Garages and small repair shops need to free seized nuts, loosen glued trim and draw small dents without an open flame, which endangers fuel lines, wiring and paint. They need a portable induction heater kit: a mains power unit that is carried to the vehicle, a handpiece on a flexible lead, and five loose heating heads. The heads serve nuts reached end-on, nuts reached from the side, hubs and odd shapes, flat sheet, and small dents. One person holds the handpiece in one hand and changes heads between jobs.

The unit must also accept the shop's existing foot pedal (2-pin GX16 plug, 16.2 mm panel hole) and a bench applicator on a 3-pole circular plug.

We make folded sheet-metal electrical equipment. Our presses take steel up to 2 mm, assembly is by hand, and moulding tools are bought outside, so each must earn its place.

| Need | Target or limit |
|---|---|
| Volume | 3,000 kits a year |
| Factory cost | €240 a kit |
| Supply | 230 V, 50 Hz, 13 A BS 1363 outlet |
| Nut sizes | up to M16, 24 mm across flats |
| Heating | M16 nut on its bolt to 600 °C in 30 s |
| Rhythm | 20 s of heat every 2 minutes |
| Power unit, without cables | within 350 x 200 x 280 mm |
| Mass without heads | 9 kg at most; handpiece 2 kg at most |
| Reach | lead 1 m or more; nut heads 150 mm or more ahead of the handpiece |
| Changing heads | by hand, no tools |
| Safety | IEC 61010-1, IP20; mains to head 3 kV for 60 s |
| Handpiece drop | 0.9 m, bench to floor |
| Surroundings | dry workshop, 0 to 35 °C |

**Design reasoning**

**How much heat, and where the big current runs**

I start with the nut. An M16 nut weighs about 33 g, and 40 mm of its bolt adds 49 g. Taking 82 g up by 580 K at 0.6 J/gK needs 28.5 kJ, or 950 W in the steel for 30 s. Coupling is never complete and hubs are heavier, so I want more from the outlet. I rate the unit at 2300 W, which is 10 A, and leave the rest of the 13 A as margin.

A few turns round a nut need about 200 A at tens of kilohertz. The first real choice is where to make that current. With the transformer in the power unit, the handpiece stays light, but the lead carries 208 A. Over 1.3 m out and back, even 25 mm² conductors lose 78 W (208² x 1.8 mΩ) and weigh 0.58 kg. With the transformer in the handpiece, the lead carries 16 A in 2.5 mm² cores and loses about 5 W. The skin effect at these frequencies adds to both losses. I take that, and pay with a heavier handpiece. The ratio is 26 : 2, so 16 A becomes 208 A.

The second choice is cooling the heads. Hollow, water-cooled coils would run all day, but every change of head would break two wet joints, and the pump, tank and hoses work against the €240. A nut coil loses roughly 180 W while it heats. At 20 s in two minutes that averages 30 W, so I use solid 4 mm copper rod in silica braid and let it cool in air. A thermal cut-out must then limit the duty.

The heads differ in inductance, so the control sweeps the inverter's frequency down toward resonance until 16 A flows. I expect 41 kHz on the nut coils.

**A wind tunnel in a steel box**

The inverter and rectifier lose an estimated 80 W. Two identical 140 mm heat sinks stand on the power board with their fins facing each other. An 80 mm fan blows between them from the front louvres. If it keeps half of its free 64 m³/h, the air warms by only about 7.5 K.

The control board and the 12 V supply could lie side by side behind the power board, but the longer one's 80 mm would stretch the unit from 314 to 394 mm, against a limit of 350. So they go upstairs, on a deck that roofs the tunnel and ties the sinks to the rear panel. Both boards can then be reached by lifting the cover.

The case is 1.2 mm steel, punched and folded in our own shop. An aluminium cover of 1.6 mm would save about 0.8 kg, which the mass limit doesn't need and the price doesn't welcome. A moulded case would need a large bought tool, and an earthed screen besides. M4 threads are drawn as collars, giving 2.5 mm of thread where the bare sheet would give 1.2. The cover takes ten screws.

IEC 61010-1 asks the carrying handle to bear four times the weight: 4 x 7.3 kg x 9.81 is about 290 N. A channel under the roof spreads that pull toward the cover's bends. The handle itself is moulded in PA6-GF30, cored from above at its feet and from below in the grip.

The selector, lamps and both customer sockets sit on a front slope that leans back 20 degrees. The mains switch, fuse and glands are behind.

**A handpiece with a heavy middle**

The ferrite core has a centre leg of 20 x 45 mm, 900 mm². I estimate 0.3 T at most, with the flexible head, still to be tested. The two core halves weigh about 0.64 kg, so I put a bridge handle over them: its straight run spans 148 to 228 mm from the nose, and the core's middle is at 197.5. The hand has 33.5 mm between grip and body.

The primary is triple-insulated litz in two layers. Film parts it from the litz secondary. Beside the winding, each core window keeps nearly 6 mm open, except where a thermal switch lies in one of them, and a duct and a 50 mm fan drive air through these gaps, along the output bars and out at the nose.

A drop from 0.9 m gives the transformer about 7 J, to be absorbed in a few millimetres; that means kilonewtons. A rubber collar on each end of the core therefore bears on a cross wall with four gussets in each shell.

The two shells are PA6-GF30 V0 with 2.5 mm walls. They part on the upright middle plane, so slots, ribs and screw bosses all draw in one direction and the tools need no slides. Seven screws close them.

**Heads that change by hand**

Every head ends in two round pins. The pins enter two brass blocks, whose bores lie 17 mm apart, from the front or from the side, and an M5 thumb screw presses on each. A cam lever would be faster, but it has a fixed stroke, and the pins differ: 4 mm on the rods, 4.3 on the flexible head's tips. A screw takes both. At 0.6 N m it presses with about 600 N (0.6 / (0.2 x 0.005)), and just under one turn releases a pin. Copper bars, 16 x 3 mm, join the blocks to the secondary. Upper and lower blocks, bars and insulators are the same pieces turned over, which saves tools and stock.

The nut coils have a radius of 18 mm to the rod's centre. Over the 6.5 mm sleeve this leaves a bore of 29.5, and an M16 nut measures 27.7 across corners. The hub head is a stranded rope in silica braid. The sheet head is a small spiral cast in epoxy, and the dent head a hairpin between ferrite poles, also cast.

I buy the fans, sockets, switches, glands, 12 V supply, semiconductors, sleeving, warning label and fasteners.

**Putting it together**

Standoffs and nuts are pressed into the sheets first. The power stage goes onto the base over its insulating sheet, then the deck, its boards once it is screwed to the sinks, and the equipped front and rear panels. The transformer, duct, fan, bars and blocks form one group. It is laid into the near shell with the button, boot and lead; the lead is clamped and the far shell closed over it. The cover comes last, with its handle already on.

**Where it stands against the brief**

- Supply: met by rating, 2300 W and 10 A, with a BS 1363 plug.
- Nut size: met, with 0.9 mm a side round an M16 nut.
- Heating: to be tested. I expect at least 1250 W in an M16 nut, so about 23 s.
- Rhythm: to be tested. The heads are planned for 25 s from cold. At the 17% that the brief asks for they have only air to cool them, and the cut-out forces a rest when the upper bar or the winding reaches 100 °C. If they can't keep the rhythm, they need thicker copper or forced air.
- Size: met at 314 x 180 x 253 mm, over glands, screw heads and handle.
- Mass: about 7.3 kg without heads, and 1.5 kg for the handpiece. Both are estimates within the limits, to be weighed.
- Reach: met, with about 1.3 m of lead, and nut coils about 185 mm ahead of the nose.
- Changing heads: met with a cool head, two thumb screws. But 20 s at 180 W warms a nut coil's 0.1 kg of copper by about 90 K, so the instructions must ask for gloves or a wait.
- Pedal: met, with a 2-pin GX16 socket in a 16.2 mm hole.
- Bench applicator: to be tested. It has its 3-pole socket, but this carries the inverter's 16 A, so the applicator must bring its own transformer. A plain coil on this plug would be live from the mains, so the socket is keyed: its earth contact stands 30 degrees off the even spacing. However an evenly spaced plug is turned, at least one pin misses its hole by 2 mm or more (2 x 8 x sin 7.5°), and the plug stays out. Applicators need the matching plug, which goes only onto those whose transformer has passed 3 kV. I still have to ask the buyer whether the applicator has one and can take this plug.
- Safety: the louvres open 2.8 mm and the widest open hole in the handpiece is 10 mm, so a 12 mm finger stays out. The 3 kV test and the rest of IEC 61010-1 are to be tested.
- Drop and surroundings: to be tested.
- Cost: not costed. Dry heads, in-house steel and repeated pieces serve it. Before release the kit must be priced at 3,000 a year, and the tools for its twelve moulded pieces justified one by one.

The weak spots are mostly in the heads. The sheet and dent heads have room for only one and a half turns and half a turn, and I expect less than 100 W in the panel from either, so they work slowly. Whether they loosen trim and draw dents, and the rope frees a hub, isn't shown yet; a sheet or dent head that fails its trial needs more turns in a larger body, and a rope that fails must be thicker, to heat for longer. The sheet head's resin may reach its 155 °C limit in long use. No cut-out watches the head itself, so the control must time each heat and the rest after it. Tests on this head must set the times, and trim will take longer; whether they still leave a nut its 30 s, and the nut coils 20 s in every two minutes, has to be tested too. The silica braid frays where it rubs on the work and will need replacing, and the pins must be kept bright. Bared copper could spark on the work beside a fuel line, and a shut-off would come after the spark, so the instructions and a label on the handpiece's neck forbid the use of any head whose braid is worn through. A warning doesn't remove the spark, so this hazard stays open until the heads have a tougher cover. The side-on coil's legs stand 27 mm apart and the sheet head's about 35 mm at their tips, so both must be pressed together by hand to enter the clamp.

The control's times for heat and rest are still missing. Tests on the sheet head have to set them, and I won't release the kit until they have.

design.py (build123d, millimetres) builds the pieces and their assembly, and ends with product, the parts list, where each made piece names the folder of its shop programs. Its other words: bodies: what moves as one, the first standing still; joins: how the copies of a body hold; joints: a tree, each at 0 in the pose drawn; holds_by: the pair that keeps a setting, or hand, or load; lifted: off the floor for this move; followers: pushed along until they touch; order: each copy with the way it comes from, and how far; show: about six seconds of the product at work; comes_out: pulls right out; beside: lies by the product; yearly: how many are made in a year; spec: the ratings, loads, sizes and flows of such a product; drives: what moves each axis; tools: tool points with their payload; harnesses: wires and cables with their ends, holds and runs, cut to length. Part 1 of 4:

FILE: design.py
"""Portable induction heater kit, 2300 W: power unit, handpiece and five inductors."""
import functools
import math

from build123d import *


UP = (Align.CENTER, Align.CENTER, Align.MIN)
DOWN = (Align.CENTER, Align.CENTER, Align.MAX)
SIDES = (-1, 1)

# Fasteners
PITCH = {3: 0.5, 4: 0.7, 5: 0.8}  # ISO 261 coarse
CLEAR = {3: 3.4, 4: 4.5, 5: 5.5}  # ISO 273 medium
PAN_HEAD = {2.9: (5.5, 2.4), 3: (5.6, 2.4), 4: (8, 3.1), 5: (9.5, 3.7)}  # ISO 7045: across, high
NUT = {4: (7, 3.2), 5: (8, 4.7)}  # ISO 4032: across flats, high
WASHER = {4: (4.3, 9, 0.8), 5: (5.3, 10, 1)}  # ISO 7089: bore, across, thick
LOCK_WASHER = {4: (4.3, 8, 0.5), 5: (5.3, 10, 0.6)}  # DIN 6798 A, pressed flat
SPRING_WASHER, SPRING_SPLIT = {4: (4.4, 7.6, 0.9), 5: (5.4, 9.2, 1.2)}, 0.3  # DIN 127 B, pressed flat
WAVE_WASHER = (3.2, 7, 0.5)  # DIN 137, M3, pressed flat
WAFER_HEAD, WAFER_L = (7.5, 1.6), 6  # M4: across, high
CLINCH_HOLE, STANDOFF_D, STANDOFF_H = 6.4, 4.2, 10
TAPPING_D, TAPPING_L, TAPPING_LONG, TAPPING_PILOT = 2.9, 13, 19, 2.5

# Sheet metal
SHEET, BEND_R = 1.2, 1.2
COLLAR_H = 1.3  # drawn collar, tapped M4
LOUVRE_L, LOUVRE_W, LOUVRE_H, LOUVRE_PITCH = 84, 7, 4, 12  # the tool mitres their rounded ends
TIE_L, TIE_W, TIE_H = 18, 4, 3  # lanced bridge for a cable tie

# Cover
CASE_L, CASE_W, CASE_TOP, FOOT_H = 283, 170, 214, 12
ROOF_W, SHOULDER_Z = 106, 180
COVER_SIDE = [(0, FOOT_H), (CASE_L, FOOT_H), (CASE_L, 91), (298, 148), (298, SHOULDER_Z), (296, CASE_TOP), (34, CASE_TOP), (34, CASE_TOP - SHEET), (19, SHOULDER_Z), (0, 114)]
ROOF_NOTCH_X, ROOF_NOTCH_W = 284, 58  # the roof's rear edge is cut back between two ears, at 45 degrees
WALL_Y, CEILING = CASE_W / 2 - SHEET, CASE_TOP - SHEET
SIDE_LOUVRE_X, SIDE_LOUVRE_Z, SIDE_LOUVRES = 222, 92.5, 6
SIDE_SCREW_IN, SIDE_SCREW_Z = 9.5, (33, 98)
COVER_HOLE = 5.5  # takes up the tolerance of four bends, under the washers
SIDE_SCREW_X = (SIDE_SCREW_IN, CASE_L - SIDE_SCREW_IN)
TOP_SCREW_X = (53.5, CASE_L - SIDE_SCREW_IN)

# End panels and base
PANEL_IN, PANEL_GAP = 0.5, 0.3
REAR_X = CASE_L - PANEL_IN
KNEE_Z, SLOPE = 101, 20
BROW_X = PANEL_IN + (CEILING - KNEE_Z) * math.tan(math.radians(SLOPE))
SOLE_L, SIDE_FLANGE_L, SIDE_FLANGE_Z = 26, 16, 16  # flanges under the base and inside the cover
RELIEF_Y, RELIEF_W, TOP_FLANGE_W = 80.5, 1.5, 102
FRONT_FLANGE_TOP, FRONT_EAR_X, FRONT_EAR_TOP, REAR_FLANGE_TOP = 97.5, 3.9, 105, 170
END_LOUVRE_Z, END_LOUVRES = 77.5, 5
BASE_Z, BASE_IN, BASE_RIM_IN, BASE_RIM_TOP = FOOT_H + SHEET, 3.5, 18, 28
FOOT_IN, FOOT_Y, FOOT_SEAT = 16, 67, 3.4
SOLE_SCREW_Y = 48, 39  # beside the fan in front, between the output's lanes behind
FEET = [(x, s * FOOT_Y) for x in (FOOT_IN, CASE_L - FOOT_IN) for s in SIDES]
SOLE_SCREWS = [(x, s * y) for x, y in zip((FOOT_IN, CASE_L - FOOT_IN), SOLE_SCREW_Y) for s in SIDES]

# Carry handle
CARRY_X, CARRY_L, CARRY_W, CARRY_H = 162, 148, 27, 39
CARRY_KNEE, CARRY_TOP_L, CARRY_GAP_L, CARRY_GAP_H = 18, 110, 103, 33
CARRY_WALL, CARRY_FLOOR, CARRY_SCREWS, CARRY_GAP_R, CARRY_EDGE = 3, 3, 125, 4, 1.2
CARRY_CROWN_R, CARRY_BELLY, CARRY_CORNER = 35, 1.2, 1.5
CARRY_KEEL_Z, CARRY_KEEL_R = 29.5, 18  # the grip's underside is rounded for the fingers
CARRY_FLUTES, CARRY_FLUTE, CARRY_FLUTE_PITCH = 4, 3.8, 5.6
STIFFENER_L, STIFFENER_W, STIFFENER_RIM = 170, 80, 10

# Controls, to the right of the middle and up the slope from the knee
SOCKET_AT, PEDAL_AT, SELECTOR_AT, LAMPS_AT = (-30, 75.5), (-30, 24.5), (40, 39), [(28, 80), (58, 80)]
SOCKET_D, SOCKET_HOLE, SOCKET_SCREWS, SOCKET_FLANGE, SOCKET_FLANGE_T = 47, 47.5, 42, 52, 4
SOCKET_RIM_H, SOCKET_RIM_T, SOCKET_BARREL_D, SOCKET_INSERT_D, SOCKET_LATCH = 6.5, 1.5, 34, 30, (48, 64)  # the latch's pad: from, over so many degrees
SOCKET_PEG_R, SOCKET_PEG_BOSS, SOCKET_PEG_HOLE = 19.5, 6.5, 2.5  # for the plug's locking peg
CAP_D, CAP_SEAT, CAP_T, CAP_SKIRT, CAP_PIVOT, CAP_SWING, CAP_RING = 37, 10, 6.5, 4, (0, 25.5, 14.5), 170, (45, 51, 3)
CAP_STRAP_W, CAP_STRAP_T, CAP_FOLD_R, CAP_TAB = 9, 1.5, 1.5, 9
CAP_GRIP = 0.6  # the rubber skirt is stretched over the barrel
SOCKET_DEPTH, SOCKET_CUPS = 18, 23  # behind the panel's face
PEDAL_D, PEDAL_HOLE, PEDAL_BORE, PEDAL_PROUD, PEDAL_FLANGE, PEDAL_PINS = 16, 16.2, 13.2, 10.5, (19, 4), 7.6  # GX16 socket
PEDAL_DEPTH, PEDAL_CUPS = 8.5, 13  # behind the panel's face
LAMP_HOLE, LAMP_DEPTH, LAMP_TAGS, LAMP_TAG_L = 8.2, 18, 3.6, 5  # 8 mm lamp
SELECTOR = dict(rim=(21, 15, 2), cut=(19.2, 13), depth=12.5, tilt=10, tab=(4.8, 7.5), tabs=[(-7, 0), (0, 0), (7, 0)])

# Rear fittings, as y and z
MAINS_SWITCH = dict(rim=(31, 25, 2.2), cut=(28.5, 22), depth=17, tilt=8, tab=(6.3, 9), tabs=[(0, -5.5), (0, 5.5), (10, -5.5), (10, 5.5)])
SWITCH_AT, FUSE_AT, FUSE_HOLE, FUSE_DEPTH, FUSE_TABS = (40, 178), (0, 178), 12.5, 34, 7
EARTH_STUDS = EARTH_AT, BOND_AT, SCREEN_AT = (18, 145), (-36, 178), (-58, 145)  # for the cord's earth, the socket's and the tank cable's screen
EARTH_SEAT, EARTH_TAG_T = LOCK_WASHER[4][2] + NUT[4][1], 1  # the tag lies on the first nut
TANK_CORE_D, TANK_SCREEN_T, TANK_SHEATH_T = 3.8, 0.3, 1.2  # two silicone cores, a copper braid and a PUR sheath
TANK_D = 2 * (TANK_CORE_D + TANK_SCREEN_T + TANK_SHEATH_T)
CORD_D, SIGNAL_D, BRAID_T = 8.4, 5.4, 0.3
CORD_AT, TANK_AT, SIGNAL_AT, GLAND_PLAY = (50, 140), (-6, 148), (-37, 148), 0.2
M20_GLAND = dict(thread=20, tail=8, flats=25, high=27, hexagon_top=6.5, nut=(26, 6), takes="7 to 13", grams=(12.8, 2))  # EN 62444 M20 x 1.5
M16_GLAND = dict(thread=16, tail=7, flats=19, high=23, hexagon_top=5.5, nut=(22, 5), takes="4.5 to 10", grams=(6.4, 1.3))  # EN 62444 M16 x 1.5
M12_GLAND = dict(thread=12, tail=7, flats=15, high=21, hexagon_top=5, nut=(18, 5), takes="3.5 to 7", grams=(3.9, 1))  # EN 62444 M12 x 1.5
GLANDS = {"Cord": (CORD_AT, M16_GLAND), "Tank": (TANK_AT, M20_GLAND), "Signal": (SIGNAL_AT, M12_GLAND)}
HANK_AT, HANK_R, HANK_PITCH, HANK_TURNS, PLUG_EXIT = (290, 225), 112, 15, 2, (45, 0, 10)
LEAD_YOKE = (374, 41, 141)  # the braid ends, and each cable goes to its gland
LEAD_DROP = [(381, 80, 131), (372, 134, 108), (352, 195, 68), (331, 263, 28), (333, 335, 16), (378, 388, 14), (460, 395, 8)]
LEAD_LOOP = [(535, 355, 8), (560, 288, 8), (528, 210, 8), (448, 118, 8), (390, 16, 12), (372, -58, 24), (382, -118, 32)]

# Fans
CASE_FAN = dict(side=80, depth=25, pitch=71.5, flange=4, bore=76.4, hub=35, arms=4, arm=3)
HAND_FAN = dict(side=50, depth=10, pitch=40, flange=5, bore=47.2, hub=25, arms=3, arm=2)
FAN_Z, FAN_HOLE, FAN_BLADES = 56.25, 4.3, 7
FAN_SPACER = 10  # between louvres and blades
FAN_SCREWS = [(a * CASE_FAN["pitch"] / 2, FAN_Z + b * CASE_FAN["pitch"] / 2) for a in SIDES for b in SIDES]

# Power stage
BOARD_T, BOARD_HOLE, LINER_T = 1.6, 3.2, 0.5
POWER_X, POWER_L, POWER_W, POWER_Z = 149, 220, 148, BASE_Z + STANDOFF_H
POWER_TAIL = 16  # the board runs on so far to the rear, for the output's tabs
POWER_HOLES = [(x, s * 68) for x in (-104, 31, 104) for s in SIDES]
LINER, LINER_X = (POWER_L + POWER_TAIL + 6, POWER_W + 8, 3), POWER_X + POWER_TAIL / 2  # long, wide, corner radius
LINER_HOLES = [(x - POWER_TAIL / 2, y, 5) for x, y in POWER_HOLES] + [(x - LINER_X, y, 8) for x, y in FEET + SOLE_SCREWS if x > POWER_X]  # x, y, d: round standoffs and collars
SINK_X, SINK_Y, SINK_GAP, SINK_HOLE = 118, 38, 3, 4.3  # middle of the flat face; spacers lift it off the board
SINK_L, SINK_H, SINK_BASE, SINK_FOOT_SCREWS, SINK_TOP_SCREWS, SINK_TAP_DEPTH = 140, 72, 9, 128, 84, 11
BUFFER_D, BUFFER_TIP_D, BUFFER_H = 10, 8.4, 5  # rubber under the heat sinks' screws takes a knock off the board
POWER_TOP = POWER_Z + BOARD_T
SINK_Z = POWER_TOP + SINK_GAP
FINS, FIN_L, FIN_ROOT, FIN_TIP = 8, 27, 2.7, 1.6
DEVICE_Z, DEVICE_PITCH, PAD_T = 16.2, 40, 0.3  # screw height over the heat sink's foot
IGBT_T, IGBT_LEADS, IGBT_LEAD_OFF = 5, (-5.45, 0, 5.45), 2.7  # JEDEC TO-247
BRIDGE_T, BRIDGE_LEADS, BRIDGE_LEAD_OFF = 4.6, (-12.5, -2.5, 5, 12.5), 3  # GBJ case
LEAD_HOLE = 1.6
LANE_Y, LANE_PITCH = -49.5, 22.5  # each output lead has a lane of its own: relay, capacitor, tab
LANES = {net: LANE_Y + k * LANE_PITCH for k, net in enumerate(("SOCKET_A", "TANK_A", "TANK_B", "SOCKET_B"))}
TABS = {"L": (104, 47, 0), "N": (104, 34, 0), "RECT": (50, 33, 0), "DC+": (46.5, -16.5, 90), **{net: (122, y, 90) for net, y in LANES.items()}}  # 6.3 tabs on the power board: x, y, angle
TANK_AMPS, CHAIN_AMPS = 16, 0.26  # the chain of thermal switches and selector feeds two relays and the button
FIRST_TAB = 11  # the tabs are J11 onward
STAT_Z, STAT_SCREWS, STAT_EAR, STAT_H, STAT_TABS = 56, 24, 0.7, 11, 12

# Deck and what it carries
DECK_Z, DECK_FRONT, DECK_W, DECK_RIM, DECK_BACK_H = SINK_Z + SINK_H, 38, 144, 12, 18
DECK_TOP, DECK_SCREWS = DECK_Z + SHEET, [(s * 61, DECK_Z + 11) for s in SIDES]
CONTROL_X, CONTROL_L, CONTROL_W, UPPER_Z = 92, 80, 90, DECK_Z + STANDOFF_H
CONTROL_HOLES = [(a * 35, b * 40) for a in SIDES for b in SIDES]
SUPPLY_AT, SUPPLY_SIZE = (205, 48), (70, 40, 22)
SUPPLY_HOLES = [(a * 31.5, b * 16.5) for a in SIDES for b in SIDES]
HEADER_X, HEADER_PITCH, HEADER_H = 32, 3.96, 10  # JST VH, at each end of the supply
GROMMETS = {"link": (199, 3), "lead": (226, 3), "mains": (260, 32), "drive": (148, -56), "thermostat": (148, 56)}
GROMMET_HOLE, TIES_AT = 20, [(164, 10), (153, -10)]  # ties for the socket's cores and the handpiece's signals
CHOKE_AT, CHOKE_OD, CHOKE_ID, CHOKE_H = (194, -40), 46.7, 24.1, 18  # the link choke, on a T184 ring
CHOKE_BUILD, CHOKE_ENDS, LINK_TURNS, LINK_WIRE = 2.5, 84, 30, 2  # one layer: 150 uH at a permeability of 75, and 1.2 W in still air
CHOKE_DISC_D, CHOKE_DISC_T, CHOKE_HUB_D, CHOKE_FINS, CHOKE_PLAY = 56, 2.5, 9.5, 6, 0.25  # the discs sleeve the screw and centre the wound ring

# Handpiece: x from the nose rearward, z from the axis
HAND_AT, HAND_HEADING = (56, -220.5), 15
NECK_W, NECK_H, NECK_EDGE, NECK_L = 35, 38, 4, 145
BODY_W, BODY_H, BODY_EDGE, BODY_FRONT, BODY_REAR = 94, 67, 13, 174, 251
TAIL_W, TAIL_EDGE, TAIL_X, HAND_L = 30, 6, 280, 285
WALL, DRAFT, BLEND, ROOT_R = 2.5, 1, 3.5, 0.8
GRIP_W, GRIP_TOP, GRIP_UNDER, GRIP_KNEE, GRIP_SLOPE, GRIP_BLEND = 26, 84, 67, (106, 38.5), 52, 2
GRIP_BROW = GRIP_KNEE[0] + (GRIP_TOP - GRIP_KNEE[1]) / math.tan(math.radians(GRIP_SLOPE))
GRIP = [(GRIP_KNEE[0], 8), (123, 8), (123, 34), (148.5, GRIP_UNDER), (228, GRIP_UNDER), (240, 55.5), (240, 18), (260, 18), (260, 56), (231, GRIP_TOP), (GRIP_BROW, GRIP_TOP), GRIP_KNEE]
RIDGE_X, RIDGE_W, RIDGE_Z = 39, 26, 23.5
NOSE_VENTS = dict(x=39.25, size=(17.5, 3.2), pitch=(22, 6.2), count=(2, 4))
BODY_VENTS = dict(x=214.5, size=(11.5, 4.2), pitch=(14.4, 9), count=(4, 5))
EDGE_VENTS = dict(x=214.5, size=(11.5, 3.2), pitch=(14.4, 55), count=(4, 2))
LEG_APART, LEG_BORE, LEG_MOUTH, LEG_DEPTH, ENTRY_D, CLAMP_X, STUD_HOLE = 17, 4.5, 6.5, 20, 7.5, 13, 10
STUD_SEAT_D, LAMP_SEAT_D, SEAT_DEPTH = 14, 7, 0.8  # sunk round the thumb screws and the work lamp
CONE_JOINT_Y, TAIL_JOINT_Y = 4, 22  # in the wide body the screw wells reach so far past the parting
SHELL_SCREWS = [(72, 0, 0), (108, 0, 0), (149, -CONE_JOINT_Y, 0), *[(259, -TAIL_JOINT_Y, s * 15.5) for s in SIDES], (166, 0, 75.5), (224, 0, 75.5)]  # where the bosses meet; driven from the far side
BOSS_D, WELL_D, WELL_BOSS_D, WELL_FLOOR, TAPPING_CLEAR = 6, 6, 9, 3.5, 3.2
LIPS = [(50, 140, -NECK_H / 2), (50, 98, NECK_H / 2), (180, 245, -BODY_H / 2), (180, 232, BODY_H / 2), (147, 226, GRIP_TOP)]  # from, to, outer face
LIP_T, LIP_H, RIB_T, WEB_T, PLAY, SHUT_OFF = 1.1, 1.5, 1.3, 1.8, 0.1, 3
STOP_Y, STOP_H, STOP_ROOT_Y, STOP_WINDOW = 29.5, 31, 38.5, 50  # the core's stops: their inner edge, the rear one's tongue and root, the front one's opening
GUSSET_Y, GUSSETS = 32.5, 4  # behind each stop, on the bars between the slots
CORE_PLAY, FAN_PLAY = 0.35, 0.2  # on each side, for sintered and bought sizes
CUSHION, CUSHION_FACE = (90, 60.8, 12), (80, 56, 9.5)  # a rubber collar on each end of the core, and its end face: wide, high, bevel
CUSHION_L, CUSHION_T, CUSHION_R, CUSHION_GRIP = 12, 4, 1.5, 0.15  # along the core, over its end; it is stretched on
CUSHION_GROOVE, CUSHION_PIP = (4, 4), (3, 0.9)  # ways for air and wires: wide, deep; pips take up the play to the stops: across, high
HAND_FAN_X, FAN_RIB_X, FAN_RIB_Y, FAN_STOP = 237, 244, 21, 3
GUARD_T, GUARD_BAR, GUARD_RINGS = 1.5, 1.2, 4  # keeps the wires in the tail off the blades
DUCT_W, DUCT_H, DUCT_WALL, DUCT_PEG_D, DUCT_PEG_H = 63, 54, 1.5, 4, 3  # leads the fan's air through the core's windows, and on to the nose
DUCT_GAP = 2.5  # the duct rests on the rear stop, and the core never reaches it
HOT_Y, HOT_Z, HOT_SLOT = -42.7, 9, 2.6  # the thermal switches' pair passes both stops beside the core
CUTOUT, CUTOUT_X, CUTOUT_Z = (20, 7.5, 3.6), (66, 188), 11  # thermal switches: on the upper bus bar behind the clamp, and on the winding
KEY_COMBS, KEY_SLOT = [(250, -5, 45), (195, -5, 75.5)], 2.4  # slotted ribs that hold the button's pair
LAMP_COMBS, LAMP_SLOT = [(113, -5, 25), (95, -10.5, 4.5)], 1.4  # and the work lamp's
STRAP_X, STRAP_SCREWS, STRAP_W, STRAP_T, STRAP_LEG = 268, 25, 7, 2.5, 8  # cable clamp
TANK_Z, SIGNAL_Z, TANK_SQUEEZE, SIGNAL_SQUEEZE = -3.2, 5.8, 0.9, 0.5  # each cable has its own saddle, and the tank cable takes the pull
SADDLES = [(TANK_Z, TANK_D - TANK_SQUEEZE), (SIGNAL_Z, SIGNAL_D - SIGNAL_SQUEEZE)]
SHEATH_END, SHEATH_SUNK = 5, 0.3  # the sheaths end ahead of the clamp's middle, and are pressed onto the web
SADDLE_T, SADDLE_FLARE, SADDLE_R = 2.2, 0.5, 1  # the shell's web is rounded, so that no edge bears on a sheath
BOOT_L, BOOT_D, BOOT_COLLAR_L, BOOT_STEP = 44, 27, 20, 0.8
BOOT_TIP_D = 19
BOOT_NECK, BOOT_BORE, BOOT_GRIP_L, BOOT_FLANGE = 20.5, 17.4, 10, (24, 2.5)
LABEL_X, LABEL = 102, (60, 20, 0.2)  # warning on the neck's flat side, behind the slots: long, high, thick

# Button, square to the handle's front slope
BUTTON_UP, BUTTON_L, BUTTON_W, BUTTON_PROUD, BUTTON_TRAVEL = 27.5, 24.4, 18.6, 1.5, 1.3
THUMB_REST_X, THUMB_REST, THUMB_REST_DEPTH, THUMB_RING, THUMB_DOME_R = 3, (12.5, 11.5, 2.5), 0.3, (3.8, 0.8), 4  # a sunk field with a raised ring and a dome
BUTTON_LIP_Z, BUTTON_LIP_L, BUTTON_WALL, BUTTON_GAP = -2.65, 28.4, 1.2, (0.4, 0.2)
HINGE_X, HINGE_Z, HINGE_W, AXLE_D, AXLE_L = -19, BUTTON_LIP_Z - BUTTON_WALL, 14.6, 2, 20  # the button swings on its lower end
PIP_D, BEARING_L = 2, 5  # the pip presses the plunger
BUTTON_SWING = math.degrees(math.asin(BUTTON_TRAVEL / (PIP_D / 2 - HINGE_X)))
TRIGGER_L, TRIGGER_W, TRIGGER_Z, TRIGGER_HELD = 44, 20, -9.8, 2.5
TRIGGER_PINS, TRIGGER_PIN_HOLE = [(16.2, -1), (16.2, 1)], 0.75  # JST PH header
KEY_W, KEY_H, PLUNGER_D, PLUNGER_TOP = 8.5, 3.4, 3, 7.5  # long-travel tactile switch
KEY_FEET, KEY_FOOT = [(a * 4.7, b * 2.5) for a in SIDES for b in SIDES], (1.4, 0.9, 0.3)

# Coil clamp and output path
BLOCK_X, BLOCK_L, BLOCK_W, BLOCK_H = 4.5, 48.5, 22, 13.6
BLOCK_STEP_X, BLOCK_TAIL_H, BLOCK_SCREW_X = 42, 5, 47.5
GROOVE_X, GROOVE_W, GROOVE_DEPTH = (21, 27, 33, RIDGE_X), 2, 3.5  # cooling grooves
INSULATOR_X, INSULATOR_L, INSULATOR_T = 3.6, 58, 2.5  # each of two like halves
CHANNEL_W, CHANNEL_DEPTH = 4, 1  # the halves shut in the work lamp's legs and wires
PEG_X, PEG_Y, PEG_D, PEG_H, DOWEL_X, DOWEL_Y = 36, 4.5, 3, 2.3, 57, 6.5
KNOB_D, KNOB_H, KNOB_HUB_D, KNOB_HUB_H, KNOB_FLUTES = 17.5, 6, 12.5, 5.5, 8
KNOB_DISH_D, KNOB_DISH_H = 11, 2.5
THUMB_BOLT_L, THUMB_SUNK = 16, 3
THUMB_OFF_Z, THUMB_OPEN_Z, THUMB_HOME_Z = 30, 24, 19.25  # the hub's face: off its thread, clear of the leg's bore, just off the shell
THUMB_LOWER_Z = BODY_H / 2 - KNOB_H - KNOB_HUB_H
BAR_X, BAR_L, BAR_W, BAR_T, LUG_X = 42.5, 86, 16, 3, 121
BAR_Z, BAR_HOLES = INSULATOR_T + BLOCK_TAIL_H, [(BLOCK_SCREW_X - BAR_X, CLEAR[4]), (LUG_X - BAR_X, CLEAR[5])]
LUG_PALM, LUG_BARREL, LUG_BORE, LUG_REACH = (13, 2), 9, 7, 22  # tube lug 25 mm2

# Transformer, 26 : 2. Its leg stands upright and its windows run along the handpiece; each winding starts and ends on one face, so its turns are whole
CORE_X, CORE_W, CORE_H, CORE_T, CORE_BEVEL, TAPE_T = 197.5, 78, 28.5, 45, 6, 0.3
CORE_LEG, CORE_WINDOW, CORE_DEPTH = 20, 58, 18.5  # 900 mm2: at the mains crest 0.2 T on a nut, 0.3 T at most with the rope
BOBBIN_L, BOBBIN_WALL, BOBBIN_PLAY, CHEEK = 36.6, 1.3, 0.4, (46.5, 71.5, 1.3)
WINDING_L, CHEEK_R, CHEEK_WAY = BOBBIN_L - 2 * CHEEK[2], 10, 20
PRIMARY_TURNS, PRIMARY_D, PRIMARY_STRANDS = 26, 2.4, 240  # two layers of 13; across the litz's triple insulation
SECONDARY_TURNS, SECONDARY_D, SECONDARY_STRANDS, IN_HAND = 2, 5.4, 1500, 2  # a helix three bands long
LAYERS = {"primary": 2 * PRIMARY_D + 0.2, "barrier": 0.5, "secondary": SECONDARY_D + 0.2, "wrap": 0.3}  # builds, from the inside; they leave 6 of each window to the air
LEAD_OUT_X, SPLICE_X, SPLICE_Y, SPLICE_Z = 7.5, -3, (29.4, 35), 21.5  # the primary's ends stay insulated as far as their splices, inside the duct
SPLICE_D, SPLICE_L, SPLICE_LAP = 5.5, 20, 13

# Inductors; a rod is its list of feeds, turns and bends (angle, radius, pitch)
ROD_D, ROD_CHAMFER, SLEEVE_D, SLEEVE_BORE, BARE = 4, 0.8, 6.5, 4.1, 15
CUFF_L, CUFF_NOSE, CUFF_T, PAD_CUFF_L, SHRINK_FIT = 55, 3, 0.25, 14, 0.08  # heat-shrink binds each end of the braid down to the rod
COIL_R, COIL_PITCH, COIL_TURNS = 18, 7, 4
END_LEG, END_BENDS, END_TOE, SIDE_LEGS, SIDE_CRANK, SIDE_SKEW = 209, (10, 7), 2, (182, 185), 63, 7  # the soft legs end level, and are set to the clamp's pitch by hand
LEG_END = [("FEED", BARE), ("FEED", CUFF_NOSE)]
END_COIL = [*LEG_END, ("FEED", END_LEG), ("TURN", 180), ("BEND", 90, END_BENDS[0]), ("FEED", 7.5), ("TURN", -90), ("BEND", 360 * COIL_TURNS, COIL_R, COIL_PITCH), ("TURN", 90),
            ("BEND", 90 + END_TOE, END_BENDS[1]), ("FEED", END_LEG + END_BENDS[0] - END_BENDS[1] - COIL_TURNS * COIL_PITCH), *LEG_END[::-1]]
SIDE_COIL = [*LEG_END, ("FEED", SIDE_LEGS[0]), ("TURN", -90), ("BEND", SIDE_CRANK, 10), ("FEED", 3.5), ("TURN", 180 - SIDE_SKEW), ("BEND", 360 * COIL_TURNS - 180 + 2 * SIDE_CRANK, COIL_R, COIL_PITCH),
             ("FEED", 3.5), ("TURN", 180 + SIDE_SKEW), ("BEND", SIDE_CRANK, 10), ("FEED", SIDE_LEGS[1]), *LEG_END[::-1]]
DISC_D, DISC_ROD_Z, PAD_SLEEVE_D, PAD_LEG, PAD_SPLAY = 38, 4, 5.4, 108, -9
DISC_H = 14
SPIRAL_R, SPIRAL_STEP, SPIRAL_RISE, SPIRAL_LEAD_IN = 12, 3.2, 6.3, 17  # three half turns inside the disc
DIMPLE_D, DIMPLE_DEPTH, DIMPLE_R, DIMPLES, DIMPLE_START = 3.5, 0.6, 11, 6, -5
HUMP, HUMP_R, HUMP_FROM = 75, 4.5, 38
HUMP_L = 4 * HUMP_R * math.sin(math.radians(HUMP))
PAD_COIL = [*LEG_END, ("FEED", HUMP_FROM - BARE - CUFF_NOSE), ("TURN", 90), ("BEND", HUMP, HUMP_R), ("TURN", 180), ("BEND", 2 * HUMP, HUMP_R), ("TURN", 180), ("BEND", HUMP, HUMP_R),
            ("FEED", PAD_LEG - HUMP_FROM - HUMP_L - SPIRAL_LEAD_IN), ("FEED", SPIRAL_LEAD_IN), ("TURN", -90), *[("BEND", 180, SPIRAL_R - k * SPIRAL_STEP) for k in range(2)],
            ("BEND", 180 + PAD_SPLAY, SPIRAL_R - 2 * SPIRAL_STEP, 2 * SPIRAL_RISE), ("FEED", DISC_D / 2), ("FEED", PAD_LEG - DISC_D / 2 - BARE - CUFF_NOSE), *LEG_END[::-1]]
DENT_D, DENT_L, DENT_FACE_L, DENT_SLEEVE_T, DENT_PIN_L = 32, 45, 11, 1, 32  # on the bores' floors the pins hold the block 2 clear of the work lamp
POLE_D, POLE_APART = 8, 15
POLE_L, YOKE_T, LOOP_DEPTH = 16, 7, 4.5
DENT_LEG = DENT_L + DENT_PIN_L - LOOP_DEPTH - LEG_APART / 2
DENT_LOOP = [("FEED", DENT_LEG), ("BEND", 180, LEG_APART / 2), ("FEED", DENT_LEG)]
ROPE_D, ROPE_SLEEVE_D, TIP_D, TIP_L, SHRINK_D, SHRINK_L = 4, 5.2, 4.3, 21, 6.2, 24
TIP_CHAMFER, TIP_HOLE, TIP_HOLE_DEPTH = 0.5, 2, 3
CRIMP_D, CRIMP_L, CRIMP_DEPTH = 5.2, 14, 11
ROPE_ENDS = [((24, -87.2, 151.5), (0, -0.07, -1)), ((66.5, -87.2, 156), (0.63, -0.08, -0.78))]
ROPE = [(23.5, -93.5, 77.5), (27.5, -97.5, 51.5), (40, -101.5, 24.5), (61, -104.5, 6.4), (93.5, -106, 3.5), (123, -102.5, 14.5), (137, -98, 35.5), (127, -94.5, 61.5), (94.5, -93.5, 81),
        (61.5, -95, 78.5), (40, -99, 59), (40, -105, 34.5), (59, -110, 10), (88.5, -112, 5), (117.5, -109, 15.5), (132.5, -104, 40.5), (129, -99, 70.5), (113.5, -96, 90), (85, -95.5, 100.5),
        (52, -98.5, 95.5), (34, -104, 67.5), (37.5, -111, 35), (59.5, -116.5, 9), (88.5, -118, 7.5), (113.5, -115.5, 23), (125.5, -110, 53), (119.5, -101.5, 87)]


def seat(at, way, x=None):
    """A place whose z points along way."""
    return Plane(origin=at, x_dir=x, z_dir=way).location


def lean(degrees):
    return math.sin(math.radians(degrees)), math.cos(math.radians(degrees))


def column(top, way, count):
    """The places of louvres that open downward."""
    return [seat(top, way, Vector(0, 0, 1).cross(Vector(way))) * Pos(0, -k * LOUVRE_PITCH) for k in range(count)]


# Places
TAPER = math.tan(math.radians(DRAFT))
CONTROLS = seat((PANEL_IN, 0, KNEE_Z), (-lean(SLOPE)[1], 0, lean(SLOPE)[0]), (0, -1, 0))
BACK = seat((REAR_X, 0, 0), (1, 0, 0), (0, 1, 0))
SOCKET, PEDAL = CONTROLS * Pos(*SOCKET_AT), CONTROLS * Pos(*PEDAL_AT)
SOCKET_SEATS = [SOCKET * Pos(a * SOCKET_SCREWS / 2, b * SOCKET_SCREWS / 2) for a in SIDES for b in SIDES]
SELECTOR_SEAT, SWITCH_SEAT = CONTROLS * Pos(*SELECTOR_AT) * Rot(0, 0, 90), BACK * Pos(*SWITCH_AT) * Rot(0, 0, 90)
BEHIND = Pos(0, 0, -SHEET) * Rot(180, 0, 0)  # from a sheet's outer face to its inner one
ON_WASHER, ON_LOCK = ({d: Pos(0, 0, size[2]) for d, size in kind.items()} for kind in (WASHER, LOCK_WASHER))
ON_SPRING = {d: ON_WASHER[d] * Pos(0, 0, size[2]) for d, size in SPRING_WASHER.items()}
COVER_SEATS = [[seat((x, s * CASE_W / 2, z), (0, s, 0)) for s in SIDES for z in SIDE_SCREW_Z] + [Pos(top, 0, CASE_TOP)] for x, top in zip(SIDE_SCREW_X, TOP_SCREW_X)]  # front, rear
COVER_LOUVRES = [place for s in SIDES for place in column((SIDE_LOUVRE_X, s * CASE_W / 2, SIDE_LOUVRE_Z), (0, s, 0), SIDE_LOUVRES)]
FRONT_LOUVRES, REAR_LOUVRES = (column((x, 0, END_LOUVRE_Z), (s, 0, 0), END_LOUVRES) for x, s in zip((PANEL_IN, REAR_X), SIDES))
FRONT_COLLARS, REAR_COLLARS = ([place * Pos(0, 0, -SHEET) * BEHIND for place in row] for row in COVER_SEATS)
BASE_COLLARS, DECK_COLLARS = [Pos(x, y, BASE_Z + SHEET) for x, y in FEET + SOLE_SCREWS], [BACK * Pos(*at, -SHEET) * BEHIND for at in DECK_SCREWS]
EARTH_SEATS = [BACK * Pos(*at) * BEHIND * Pos(0, 0, z) for z in (0, EARTH_SEAT + EARTH_TAG_T) for at in EARTH_STUDS]
CARRY_SEATS = [Pos(CARRY_X + s * CARRY_SCREWS / 2, 0, CASE_TOP) for s in SIDES]
SOLE_SEATS = [seat((x, y, FOOT_H), (0, 0, -1)) for x, y in SOLE_SCREWS]
FAN_SEATS = [seat((PANEL_IN, y, z), (-1, 0, 0)) for y, z in FAN_SCREWS]
FAN = seat((PANEL_IN + SHEET + FAN_SPACER + CASE_FAN["depth"], 0, FAN_Z), (-1, 0, 0), (0, 1, 0))
SINKS = [Pos(SINK_X, -SINK_Y, SINK_Z), Pos(SINK_X, SINK_Y, SINK_Z) * Rot(0, 0, 180)]
SINK_FEET, SINK_TOPS = ([(SINK_X + a * apart / 2, b * (SINK_Y - SINK_BASE / 2)) for a in SIDES for b in SIDES] for apart in (SINK_FOOT_SCREWS, SINK_TOP_SCREWS))
SINK_FACE = Plane.XZ.location
IGBTS = [sink * SINK_FACE * Pos((first + k) * DEVICE_PITCH, DEVICE_Z, PAD_T) for sink, first in zip(SINKS, (-1, 0)) for k in (0, 1)]  # low and high side of each leg
BRIDGE, STAT = SINKS[1] * SINK_FACE * Pos(-DEVICE_PITCH, DEVICE_Z), SINKS[1] * SINK_FACE * Pos(0, STAT_Z)
DEVICE_SEATS = [place * Pos(0, 0, IGBT_T) for place in IGBTS] + [BRIDGE * Pos(0, 0, BRIDGE_T)]
POWER_POSTS = [(POWER_X + x, y) for x, y in POWER_HOLES]
DECK_POSTS = [(CONTROL_X + x, y) for x, y in CONTROL_HOLES] + [(SUPPLY_AT[0] + x, SUPPLY_AT[1] + y) for x, y in SUPPLY_HOLES]
SUPPLY, TIES = Pos(*SUPPLY_AT, UPPER_Z) * Rot(0, 0, 180), [Pos(*at, DECK_TOP) for at in TIES_AT]
CHOKE, CHOKE_TOP = Pos(*CHOKE_AT, DECK_TOP), CHOKE_H + 2 * (CHOKE_BUILD + CHOKE_DISC_T)
CHOKE_SEAT, LINK_RING = CHOKE * Pos(0, 0, CHOKE_TOP), CHOKE * Pos(0, 0, CHOKE_TOP / 2)
PLUG = Pos(HANK_AT[0] - 20, HANK_AT[1] + 47, 0)
HAND = Pos(*HAND_AT, BODY_H / 2) * Rot(0, 0, HAND_HEADING)
POLES = [HAND, HAND * Rot(180, 0, 0)]  # the upper and the lower output path
THUMBS = [pole * Pos(CLAMP_X, 0, z) for pole, z in zip(POLES, (THUMB_OPEN_Z, THUMB_LOWER_Z))]
BUTTON = Pos(GRIP_KNEE[0], 0, GRIP_KNEE[1]) * Rot(0, -GRIP_SLOPE, 0) * Pos(BUTTON_UP, 0, 0)
KEY = HAND * BUTTON * Pos(0, 0, TRIGGER_Z + BOARD_T)
TRANSFORMER, BLOWER = HAND * seat((CORE_X, 0, 0), (0, 0, -1), (0, 1, 0)), HAND * seat((HAND_FAN_X, 0, 0), (1, 0, 0), (0, 1, 0))
CUSHIONS = [HAND * seat((CORE_X + s * CORE_T / 2, 0, 0), (s, 0, 0), (0, 1, 0)) for s in SIDES]
STOP_X = [CORE_X + s * (CORE_T / 2 + CUSHION_T + CORE_PLAY + WEB_T / 2) for s in SIDES]  # front, rear
GUSSET_Z = [(k - (GUSSETS - 1) / 2) * BODY_VENTS["pitch"][1] for k in range(GUSSETS)]
DUCT_L = HAND_FAN_X - CORE_X - CORE_T / 2 - DUCT_GAP
SPLICES = [TRANSFORMER * seat((SPLICE_X, y, SPLICE_Z), (-1, 0, 0)) for y in SPLICE_Y]
WRAP_Y = CORE_LEG / 2 + BOBBIN_PLAY + BOBBIN_WALL + sum(LAYERS.values())
CUTOUTS = [HAND * Pos(CUTOUT_X[0], 0, BAR_Z + BAR_T), HAND * seat((CUTOUT_X[1], -WRAP_Y, CUTOUT_Z), (0, -1, 0), (-1, 0, 0))]
LUG_TOP = BAR_Z + BAR_T + LUG_PALM[1]
STRAP = HAND * seat((STRAP_X, 0, 0), (0, 1, 0), (-1, 0, 0))
END_PLACE = Pos(14, -127.5, SLEEVE_D / 2 + CUFF_T) * Rot(0, 0, 204)
SIDE_PLACE = Pos(101.5, -171, 3.5) * Rot(0, 0, 205) * Rot(0, -4.6, 0) * Rot(2, 0, 0)
PAD = Pos(-139, -60.5, 0) * Rot(0, 0, 186.5)
PAD_ROD = Pos(-PAD_LEG, -SPIRAL_R, DISC_ROD_Z)
DENT = seat((-95.5, 30, DENT_D / 2), (1, 0, 0), (0, 1, 0)) * Rot(0, 0, 8)
DENT_ROD = Plane((-LEG_APART / 2, 0, DENT_L + DENT_PIN_L), (0, 0, -1), (0, -1, 0)).location
TIPS = [seat(*end) for end in ROPE_ENDS]


# Sheet metal

def folded(*corners):
    """The section of a folded sheet; the corners of its outer face run anticlockwise."""
    at, *rest = map(Vector, corners)
    with BuildSketch(mode=Mode.PRIVATE) as section:
        with BuildLine():
            for corner, onward in zip(rest, rest[1:]):
                before, after = (corner - at).normalized(), (onward - corner).normalized()
                setback = (BEND_R + SHEET) * math.tan(math.radians(before.get_angle(after) / 2))
                Line(at, corner - before * setback)
                at = corner + after * setback
                TangentArc(corner - before * setback, at, tangent=before)
            Line(at, rest[-1])
            offset(amount=SHEET, side=Side.LEFT)
        make_face()
    return section.sketch


@functools.cache
def hood():
    """A louvre's outside: open at -y, falling to the other three sides."""
    with BuildPart(mode=Mode.PRIVATE) as form:
        with BuildSketch(Plane.YZ):
            Polygon((-LOUVRE_W / 2, 0), (LOUVRE_W / 2, 0), (-LOUVRE_W / 2, LOUVRE_H), align=None)
        extrude(amount=LOUVRE_L / 2, both=True)
        with BuildSketch(Plane.XZ):
            Trapezoid(LOUVRE_L, LOUVRE_H, 45, align=(Align.CENTER, Align.MIN))
        extrude(amount=LOUVRE_W, both=True, mode=Mode.INTERSECT)
    return form.part


def tie_bridge():
    with BuildPart(mode=Mode.PRIVATE) as form:
        with BuildSketch(Plane.XZ):
            Trapezoid(TIE_L, TIE_H, 45, align=(Align.CENTER, Align.MIN))
        extrude(amount=TIE_W / 2, both=True)
    return form.part


def lance(form, places):
    """Louvres or bridges, pushed out of the sheet."""
    add([place * form for place in places])
    add([place * Pos(0, 0, -SHEET) * form for place in places], mode=Mode.SUBTRACT)


def pierce(places, d):
    """Holes through one thickness of sheet."""
    with Locations(*places):
        Cylinder(d / 2, 2 * (SHEET + COLLAR_H), mode=Mode.SUBTRACT)


def collars(places):
    """Drawn collars, tapped M4, that stand on the given places."""
    with Locations(*places):
        Cylinder((4 + SHEET) / 2, COLLAR_H, align=UP)
    pierce(places, 4)


def make_cover():
    section = folded((CASE_W / 2, FOOT_H), (CASE_W / 2, SHOULDER_Z), (ROOF_W / 2, CASE_TOP), (-ROOF_W / 2, CASE_TOP), (-CASE_W / 2, SHOULDER_Z), (-CASE_W / 2, FOOT_H))
    length = max(x for x, z in COVER_SIDE)
    with BuildPart() as cover:
        extrude(Plane.YZ * section, amount=length, dir=(1, 0, 0))
        with BuildSketch(Plane.XZ):
            Polygon(*COVER_SIDE, align=None)
        extrude(amount=CASE_W, both=True, mode=Mode.INTERSECT)
        with BuildSketch(Plane((ROOF_NOTCH_X, 0, CASE_TOP), (0, -1, 0), (0, 0, 1))):
            Trapezoid(ROOF_NOTCH_W + 2 * (length - ROOF_NOTCH_X), length - ROOF_NOTCH_X, 135, align=(Align.CENTER, Align.MIN))
        extrude(amount=-SHEET, mode=Mode.SUBTRACT)
        lance(hood(), COVER_LOUVRES)
        pierce(COVER_SEATS[0] + COVER_SEATS[1], COVER_HOLE)
        pierce(CARRY_SEATS, CLEAR[5])
    return cover.part


def panel_outline(flange_top):
    """An end panel seen along x: it follows the cover, and steps in where flanges are folded from it."""
    rise = (CASE_TOP - SHOULDER_Z) / ((CASE_W - ROOF_W) / 2)
    edge, shoulder, neck = WALL_Y - PANEL_GAP, SHOULDER_Z - 2 * PANEL_GAP, CEILING - BEND_R - 1.5 * SHEET
    with BuildSketch(mode=Mode.PRIVATE) as outline:
        Polygon((0, FOOT_H), (RELIEF_Y, FOOT_H), (RELIEF_Y, flange_top + RELIEF_W), (edge, flange_top + RELIEF_W), (edge, shoulder), (edge - (neck - shoulder) / rise, neck),
                (TOP_FLANGE_W / 2, neck), (TOP_FLANGE_W / 2, CEILING), (0, CEILING), align=None)
        mirror(about=Plane.YZ)
    return Plane.YZ * outline.sketch


def side_flanges(face_x, tip_x, top):
    """The two flanges of an end panel that the cover is screwed to."""
    for s in SIDES:
        corners = [(tip_x, s * WALL_Y), (face_x, s * WALL_Y), (face_x, s * RELIEF_Y)]
        extrude(Pos(0, 0, SIDE_FLANGE_Z) * folded(*corners[::s if tip_x > face_x else -s]), amount=top - SIDE_FLANGE_Z, dir=(0, 0, 1))

def make_front_panel():
    section = folded((TOP_SCREW_X[0] + SIDE_SCREW_IN, CEILING), (BROW_X, CEILING), (PANEL_IN, KNEE_Z), (PANEL_IN, FOOT_H), (SOLE_L, FOOT_H))
    with BuildPart() as panel:
        extrude(Plane.XZ * section, amount=WALL_Y, both=True)
        extrude(panel_outline(FRONT_FLANGE_TOP), amount=CASE_L, dir=(1, 0, 0), mode=Mode.INTERSECT)
        side_flanges(PANEL_IN, SIDE_FLANGE_L, FRONT_FLANGE_TOP)
        with Locations(*[(SIDE_FLANGE_L, s * (WALL_Y - SHEET / 2), FRONT_FLANGE_TOP) for s in SIDES]):  # ears for the upper screws
            Box(SIDE_FLANGE_L - FRONT_EAR_X, SHEET, FRONT_EAR_TOP - FRONT_FLANGE_TOP, align=(Align.MAX, Align.CENTER, Align.MIN))
        collars(FRONT_COLLARS)
        lance(hood(), FRONT_LOUVRES)
        pierce(FAN_SEATS + SOCKET_SEATS + [(x, y, FOOT_H) for x, y in FEET[:2] + SOLE_SCREWS[:2]], CLEAR[4])
        pierce([SOCKET], SOCKET_HOLE)
        pierce([PEDAL], PEDAL_HOLE)
        pierce([CONTROLS * Pos(*at) for at in LAMPS_AT], LAMP_HOLE)
        with Locations(SELECTOR_SEAT):
            Box(*SELECTOR["cut"], 4 * SHEET, mode=Mode.SUBTRACT)
    return panel.part


def make_rear_panel():
    section = folded((CASE_L - SOLE_L, FOOT_H), (REAR_X, FOOT_H), (REAR_X, CEILING), (CASE_L - SIDE_FLANGE_L, CEILING))
    with BuildPart() as panel:
        extrude(Plane.XZ * section, amount=WALL_Y, both=True)
        extrude(panel_outline(REAR_FLANGE_TOP), amount=CASE_L, dir=(1, 0, 0), mode=Mode.INTERSECT)
        side_flanges(REAR_X, CASE_L - SIDE_FLANGE_L, REAR_FLANGE_TOP)
        collars(REAR_COLLARS)
        lance(hood(), REAR_LOUVRES)
        pierce([BACK * Pos(*at) for at in DECK_SCREWS] + [(x, y, FOOT_H) for x, y in FEET[2:] + SOLE_SCREWS[2:]], CLEAR[4])
        for at, d in [(at, size["thread"] + GLAND_PLAY) for at, size in GLANDS.values()] + [(at, 4) for at in EARTH_STUDS] + [(FUSE_AT, FUSE_HOLE)]:
            pierce([BACK * Pos(*at)], d)
        with Locations(SWITCH_SEAT):
            Box(*MAINS_SWITCH["cut"], 4 * SHEET, mode=Mode.SUBTRACT)
    return panel.part


def tray(z, wide, rim, start, end):
    """A floor with a rim folded up along each side."""
    section = folded((-wide / 2, z + rim), (-wide / 2, z), (wide / 2, z), (wide / 2, z + rim))
    extrude(Plane.YZ.offset(start) * section, amount=end - start, dir=(1, 0, 0))


def make_base():
    with BuildPart() as base:
        with Locations((CASE_L / 2, 0, BASE_Z)):
            Box(CASE_L - 2 * BASE_IN, 2 * RELIEF_Y, SHEET, align=UP)
        tray(BASE_Z, 2 * (WALL_Y - PANEL_GAP), BASE_RIM_TOP - BASE_Z, BASE_RIM_IN, CASE_L - BASE_RIM_IN)
        collars(BASE_COLLARS)
        pierce([(x, y, BASE_Z) for x, y in POWER_POSTS], STANDOFF_D)
    return base.part


def make_deck():  # roofs the air tunnel and ties the heat sinks to the rear panel
    back = REAR_X - SHEET
    with BuildPart() as deck:
        extrude(Plane.XZ * folded((DECK_FRONT, DECK_Z), (back, DECK_Z), (back, DECK_Z + DECK_BACK_H)), amount=DECK_W / 2 - BASE_IN, both=True)
        tray(DECK_Z, DECK_W, DECK_RIM, DECK_FRONT, CASE_L - BASE_RIM_IN)
        collars(DECK_COLLARS)
        lance(tie_bridge(), TIES)
        for spots, d in ((SINK_TOPS, CLEAR[4]), (DECK_POSTS, STANDOFF_D), (GROMMETS.values(), GROMMET_HOLE), ([CHOKE_AT], CLINCH_HOLE)):
            pierce([(x, y, DECK_Z) for x, y in spots], d)
    return deck.part


def make_roof_stiffener():  # spreads the handle's pull toward the cover's bends
    with BuildPart() as channel:
        tray(0, STIFFENER_W, STIFFENER_RIM, -STIFFENER_L / 2, STIFFENER_L / 2)
        pierce([(s * CARRY_SCREWS / 2, 0, 0) for s in SIDES], CLINCH_HOLE)
    return channel.part


def hand_gap(grown):
    """Room for the hand, under the carry handle's bellied grip."""
    half, high = CARRY_GAP_L / 2 + grown, CARRY_GAP_H + grown
    foot = half + high * TAPER
    with BuildPart(mode=Mode.PRIVATE) as form:
        with BuildSketch(Plane.XZ) as gap:
            with BuildLine():
                Polyline((-half, high), (-foot, 0), (foot, 0), (half, high))
                ThreePointArc((half, high), (0, high - CARRY_BELLY), (-half, high))
            make_face()
            fillet(gap.vertices().group_by(Axis.Y)[-1], CARRY_GAP_R + grown)
        extrude(amount=CARRY_W, both=True)
    return form.part


def carry_crown(inset):
    """What lies under the grip's crowned top, so far inside the skin."""
    with BuildPart(mode=Mode.PRIVATE) as form:
        with Locations((0, 0, CARRY_H - CARRY_CROWN_R)):
            Cylinder(CARRY_CROWN_R - inset, CARRY_L, rotation=(0, 90, 0))
    return form.part


def make_carry_handle():
    leg = (CARRY_L - CARRY_GAP_L) / 2
    with BuildPart() as handle:
        with BuildSketch():
            Rectangle(CARRY_L, CARRY_W)
        extrude(amount=CARRY_H, taper=DRAFT)
        with BuildSketch(Plane.XZ):  # sloping ends
            Polygon((CARRY_L / 2, CARRY_KNEE), (CARRY_L / 2, CARRY_H), (CARRY_TOP_L / 2, CARRY_H), align=None)
            mirror(about=Plane.YZ)
        extrude(amount=CARRY_W, both=True, mode=Mode.SUBTRACT)
        add(carry_crown(PLAY), mode=Mode.INTERSECT)
        fillet(handle.edges().filter_by(lambda e: e.center().Z > 1), CARRY_CORNER)
        add(hand_gap(0), mode=Mode.SUBTRACT)
        fillet([e for e in handle.edges() if abs(e.center().Y) > CARRY_W / 3 and abs(e.center().X) < CARRY_GAP_L / 2 + 1 and e.center().Z < CARRY_GAP_H + 1], CARRY_EDGE)
        with BuildSketch(Plane.YZ):  # keel
            with Locations((0, CARRY_KEEL_Z + CARRY_KEEL_R)):
                Circle(CARRY_KEEL_R)
            Rectangle(CARRY_W - CARRY_WALL, 2 * (CARRY_GAP_H + 1), mode=Mode.INTERSECT)
        extrude(amount=CARRY_GAP_L / 2 + 1, both=True)
        with BuildPart(mode=Mode.SUBTRACT) as wells:  # for the screws
            with BuildSketch(Plane.XY.offset(CARRY_H)):
                with GridLocations(CARRY_SCREWS, 0, 2, 1):
                    RectangleRounded(leg - 2 * CARRY_WALL, CARRY_W - 2 * CARRY_WALL - 1, CARRY_CORNER)
            extrude(amount=CARRY_FLOOR - CARRY_H, taper=DRAFT / 2)
            fillet(wells.edges().group_by(Axis.Z)[0], ROOT_R)
        with BuildPart(mode=Mode.SUBTRACT) as flutes:  # the grip is cored from below
            with BuildSketch(Plane.XY.offset(CARRY_GAP_H - CARRY_GAP_R)):
                with GridLocations(0, CARRY_FLUTE_PITCH, 1, CARRY_FLUTES):
                    RectangleRounded(CARRY_GAP_L - 1, CARRY_FLUTE, CARRY_CORNER)
            extrude(amount=CARRY_H - CARRY_GAP_H + CARRY_GAP_R, taper=DRAFT)
            add(carry_crown(CARRY_WALL), mode=Mode.INTERSECT)
            fillet(flutes.edges().filter_by(lambda e: e.center().Z > CARRY_GAP_H), ROOT_R)
        with GridLocations(CARRY_SCREWS, 0, 2, 1):
            Cylinder(CLEAR[5] / 2, CARRY_FLOOR, align=UP, mode=Mode.SUBTRACT)
    return handle.part


# Inside the case

def make_insulating_sheet():
    with BuildPart() as sheet:
        with BuildSketch():
            RectangleRounded(*LINER)
            for x, y, d in LINER_HOLES:
                with Locations((x, y)):
                    Circle(d / 2, mode=Mode.SUBTRACT)
        extrude(amount=LINER_T)
    return sheet.part


def lead_holes():
    """Where the leads of the IGBTs and the rectifier pass the power board."""
    leads = [place * Pos(x, 0, IGBT_LEAD_OFF) for place in IGBTS for x in IGBT_LEADS] + [BRIDGE * Pos(x, 0, BRIDGE_LEAD_OFF) for x in BRIDGE_LEADS]
    return [(lead.position.X - POWER_X, lead.position.Y) for lead in leads]


def bare_board(long, wide, *holes, tail=0):
    with BuildPart() as board:
        with BuildSketch():
            with Locations((tail / 2, 0)):
                RectangleRounded(long + tail, wide, 1)
            for spots, d in holes:
                with Locations(*spots):
                    Circle(d / 2, mode=Mode.SUBTRACT)
        extrude(amount=BOARD_T)
    return board.part


def make_power_board():
    return bare_board(POWER_L, POWER_W, (POWER_HOLES, BOARD_HOLE), ([(x - POWER_X, y) for x, y in SINK_FEET], SINK_HOLE), (lead_holes(), LEAD_HOLE), tail=POWER_TAIL)


def make_control_board():
    return bare_board(CONTROL_L, CONTROL_W, (CONTROL_HOLES, BOARD_HOLE))


def make_trigger_board():
    return bare_board(TRIGGER_L, TRIGGER_W, (TRIGGER_PINS, TRIGGER_PIN_HOLE))


def tapped(places, d, depth):
    """Blind threads, drilled three pitches deeper."""
    with Locations(*places):
        Cylinder(d / 2, depth, align=DOWN, mode=Mode.SUBTRACT)
        Cylinder((d - PITCH[d]) / 2, depth + 3 * PITCH[d], align=DOWN, mode=Mode.SUBTRACT)


def sink_section():
    """Corners of the extrusion, as y and z."""
    step, corners = (SINK_H - FIN_ROOT) / (FINS - 1), [(0, SINK_H), (0, 0)]
    for k in range(FINS):
        z = FIN_ROOT / 2 + k * step
        corners += [(SINK_BASE, z - FIN_ROOT / 2), (SINK_BASE + FIN_L, z - FIN_TIP / 2), (SINK_BASE + FIN_L, z + FIN_TIP / 2), (SINK_BASE, z + FIN_ROOT / 2)]
    return corners


SINK_FACE_TAPS = [SINK_FACE * Pos(*at) for at in [(k * DEVICE_PITCH, DEVICE_Z) for k in (-1, 0, 1)] + [(s * STAT_SCREWS / 2, STAT_Z) for s in SIDES]]  # M3, through the base between fins
SINK_EDGE_TAPS = [seat((s * apart / 2, SINK_BASE / 2, z), (0, 0, way)) for apart, z, way in ((SINK_FOOT_SCREWS, 0, -1), (SINK_TOP_SCREWS, SINK_H, 1)) for s in SIDES]  # M4


def make_heat_sink():
    with BuildPart() as sink:
        with BuildSketch(Plane.YZ):
            Polygon(*sink_section(), align=None)
        extrude(amount=SINK_L / 2, both=True)
        with Locations(*SINK_FACE_TAPS):
            Cylinder(3 / 2, SINK_BASE, align=DOWN, mode=Mode.SUBTRACT)
        tapped(SINK_EDGE_TAPS, 4, SINK_TAP_DEPTH)
    return sink.part


def choke_section(grown):
    with BuildSketch(Plane.XZ, mode=Mode.PRIVATE) as section:
        with Locations(((CHOKE_OD + CHOKE_ID) / 4, 0)):
            RectangleRounded((CHOKE_OD - CHOKE_ID) / 2 + 2 * grown, CHOKE_H + 2 * grown, 1 + grown)
    return section.sketch


def make_choke_core():
    with BuildPart() as core:
        revolve(choke_section(0), Axis.Z)
    return core.part


def make_choke_winding():
    with BuildPart() as winding:
        revolve(choke_section(CHOKE_BUILD) - choke_section(0), Axis.Z)
        with PolarLocations(CHOKE_OD / 2, 1, start_angle=CHOKE_ENDS):  # the gap between start and finish
            Box(3 * CHOKE_BUILD, CHOKE_BUILD, CHOKE_H - 4, mode=Mode.SUBTRACT)
    return winding.part


def ring(bore, across, high):
    with BuildPart() as part:
        with BuildSketch():
            Circle(across / 2)
            Circle(bore / 2, mode=Mode.SUBTRACT)
        extrude(amount=high)
    return part.part
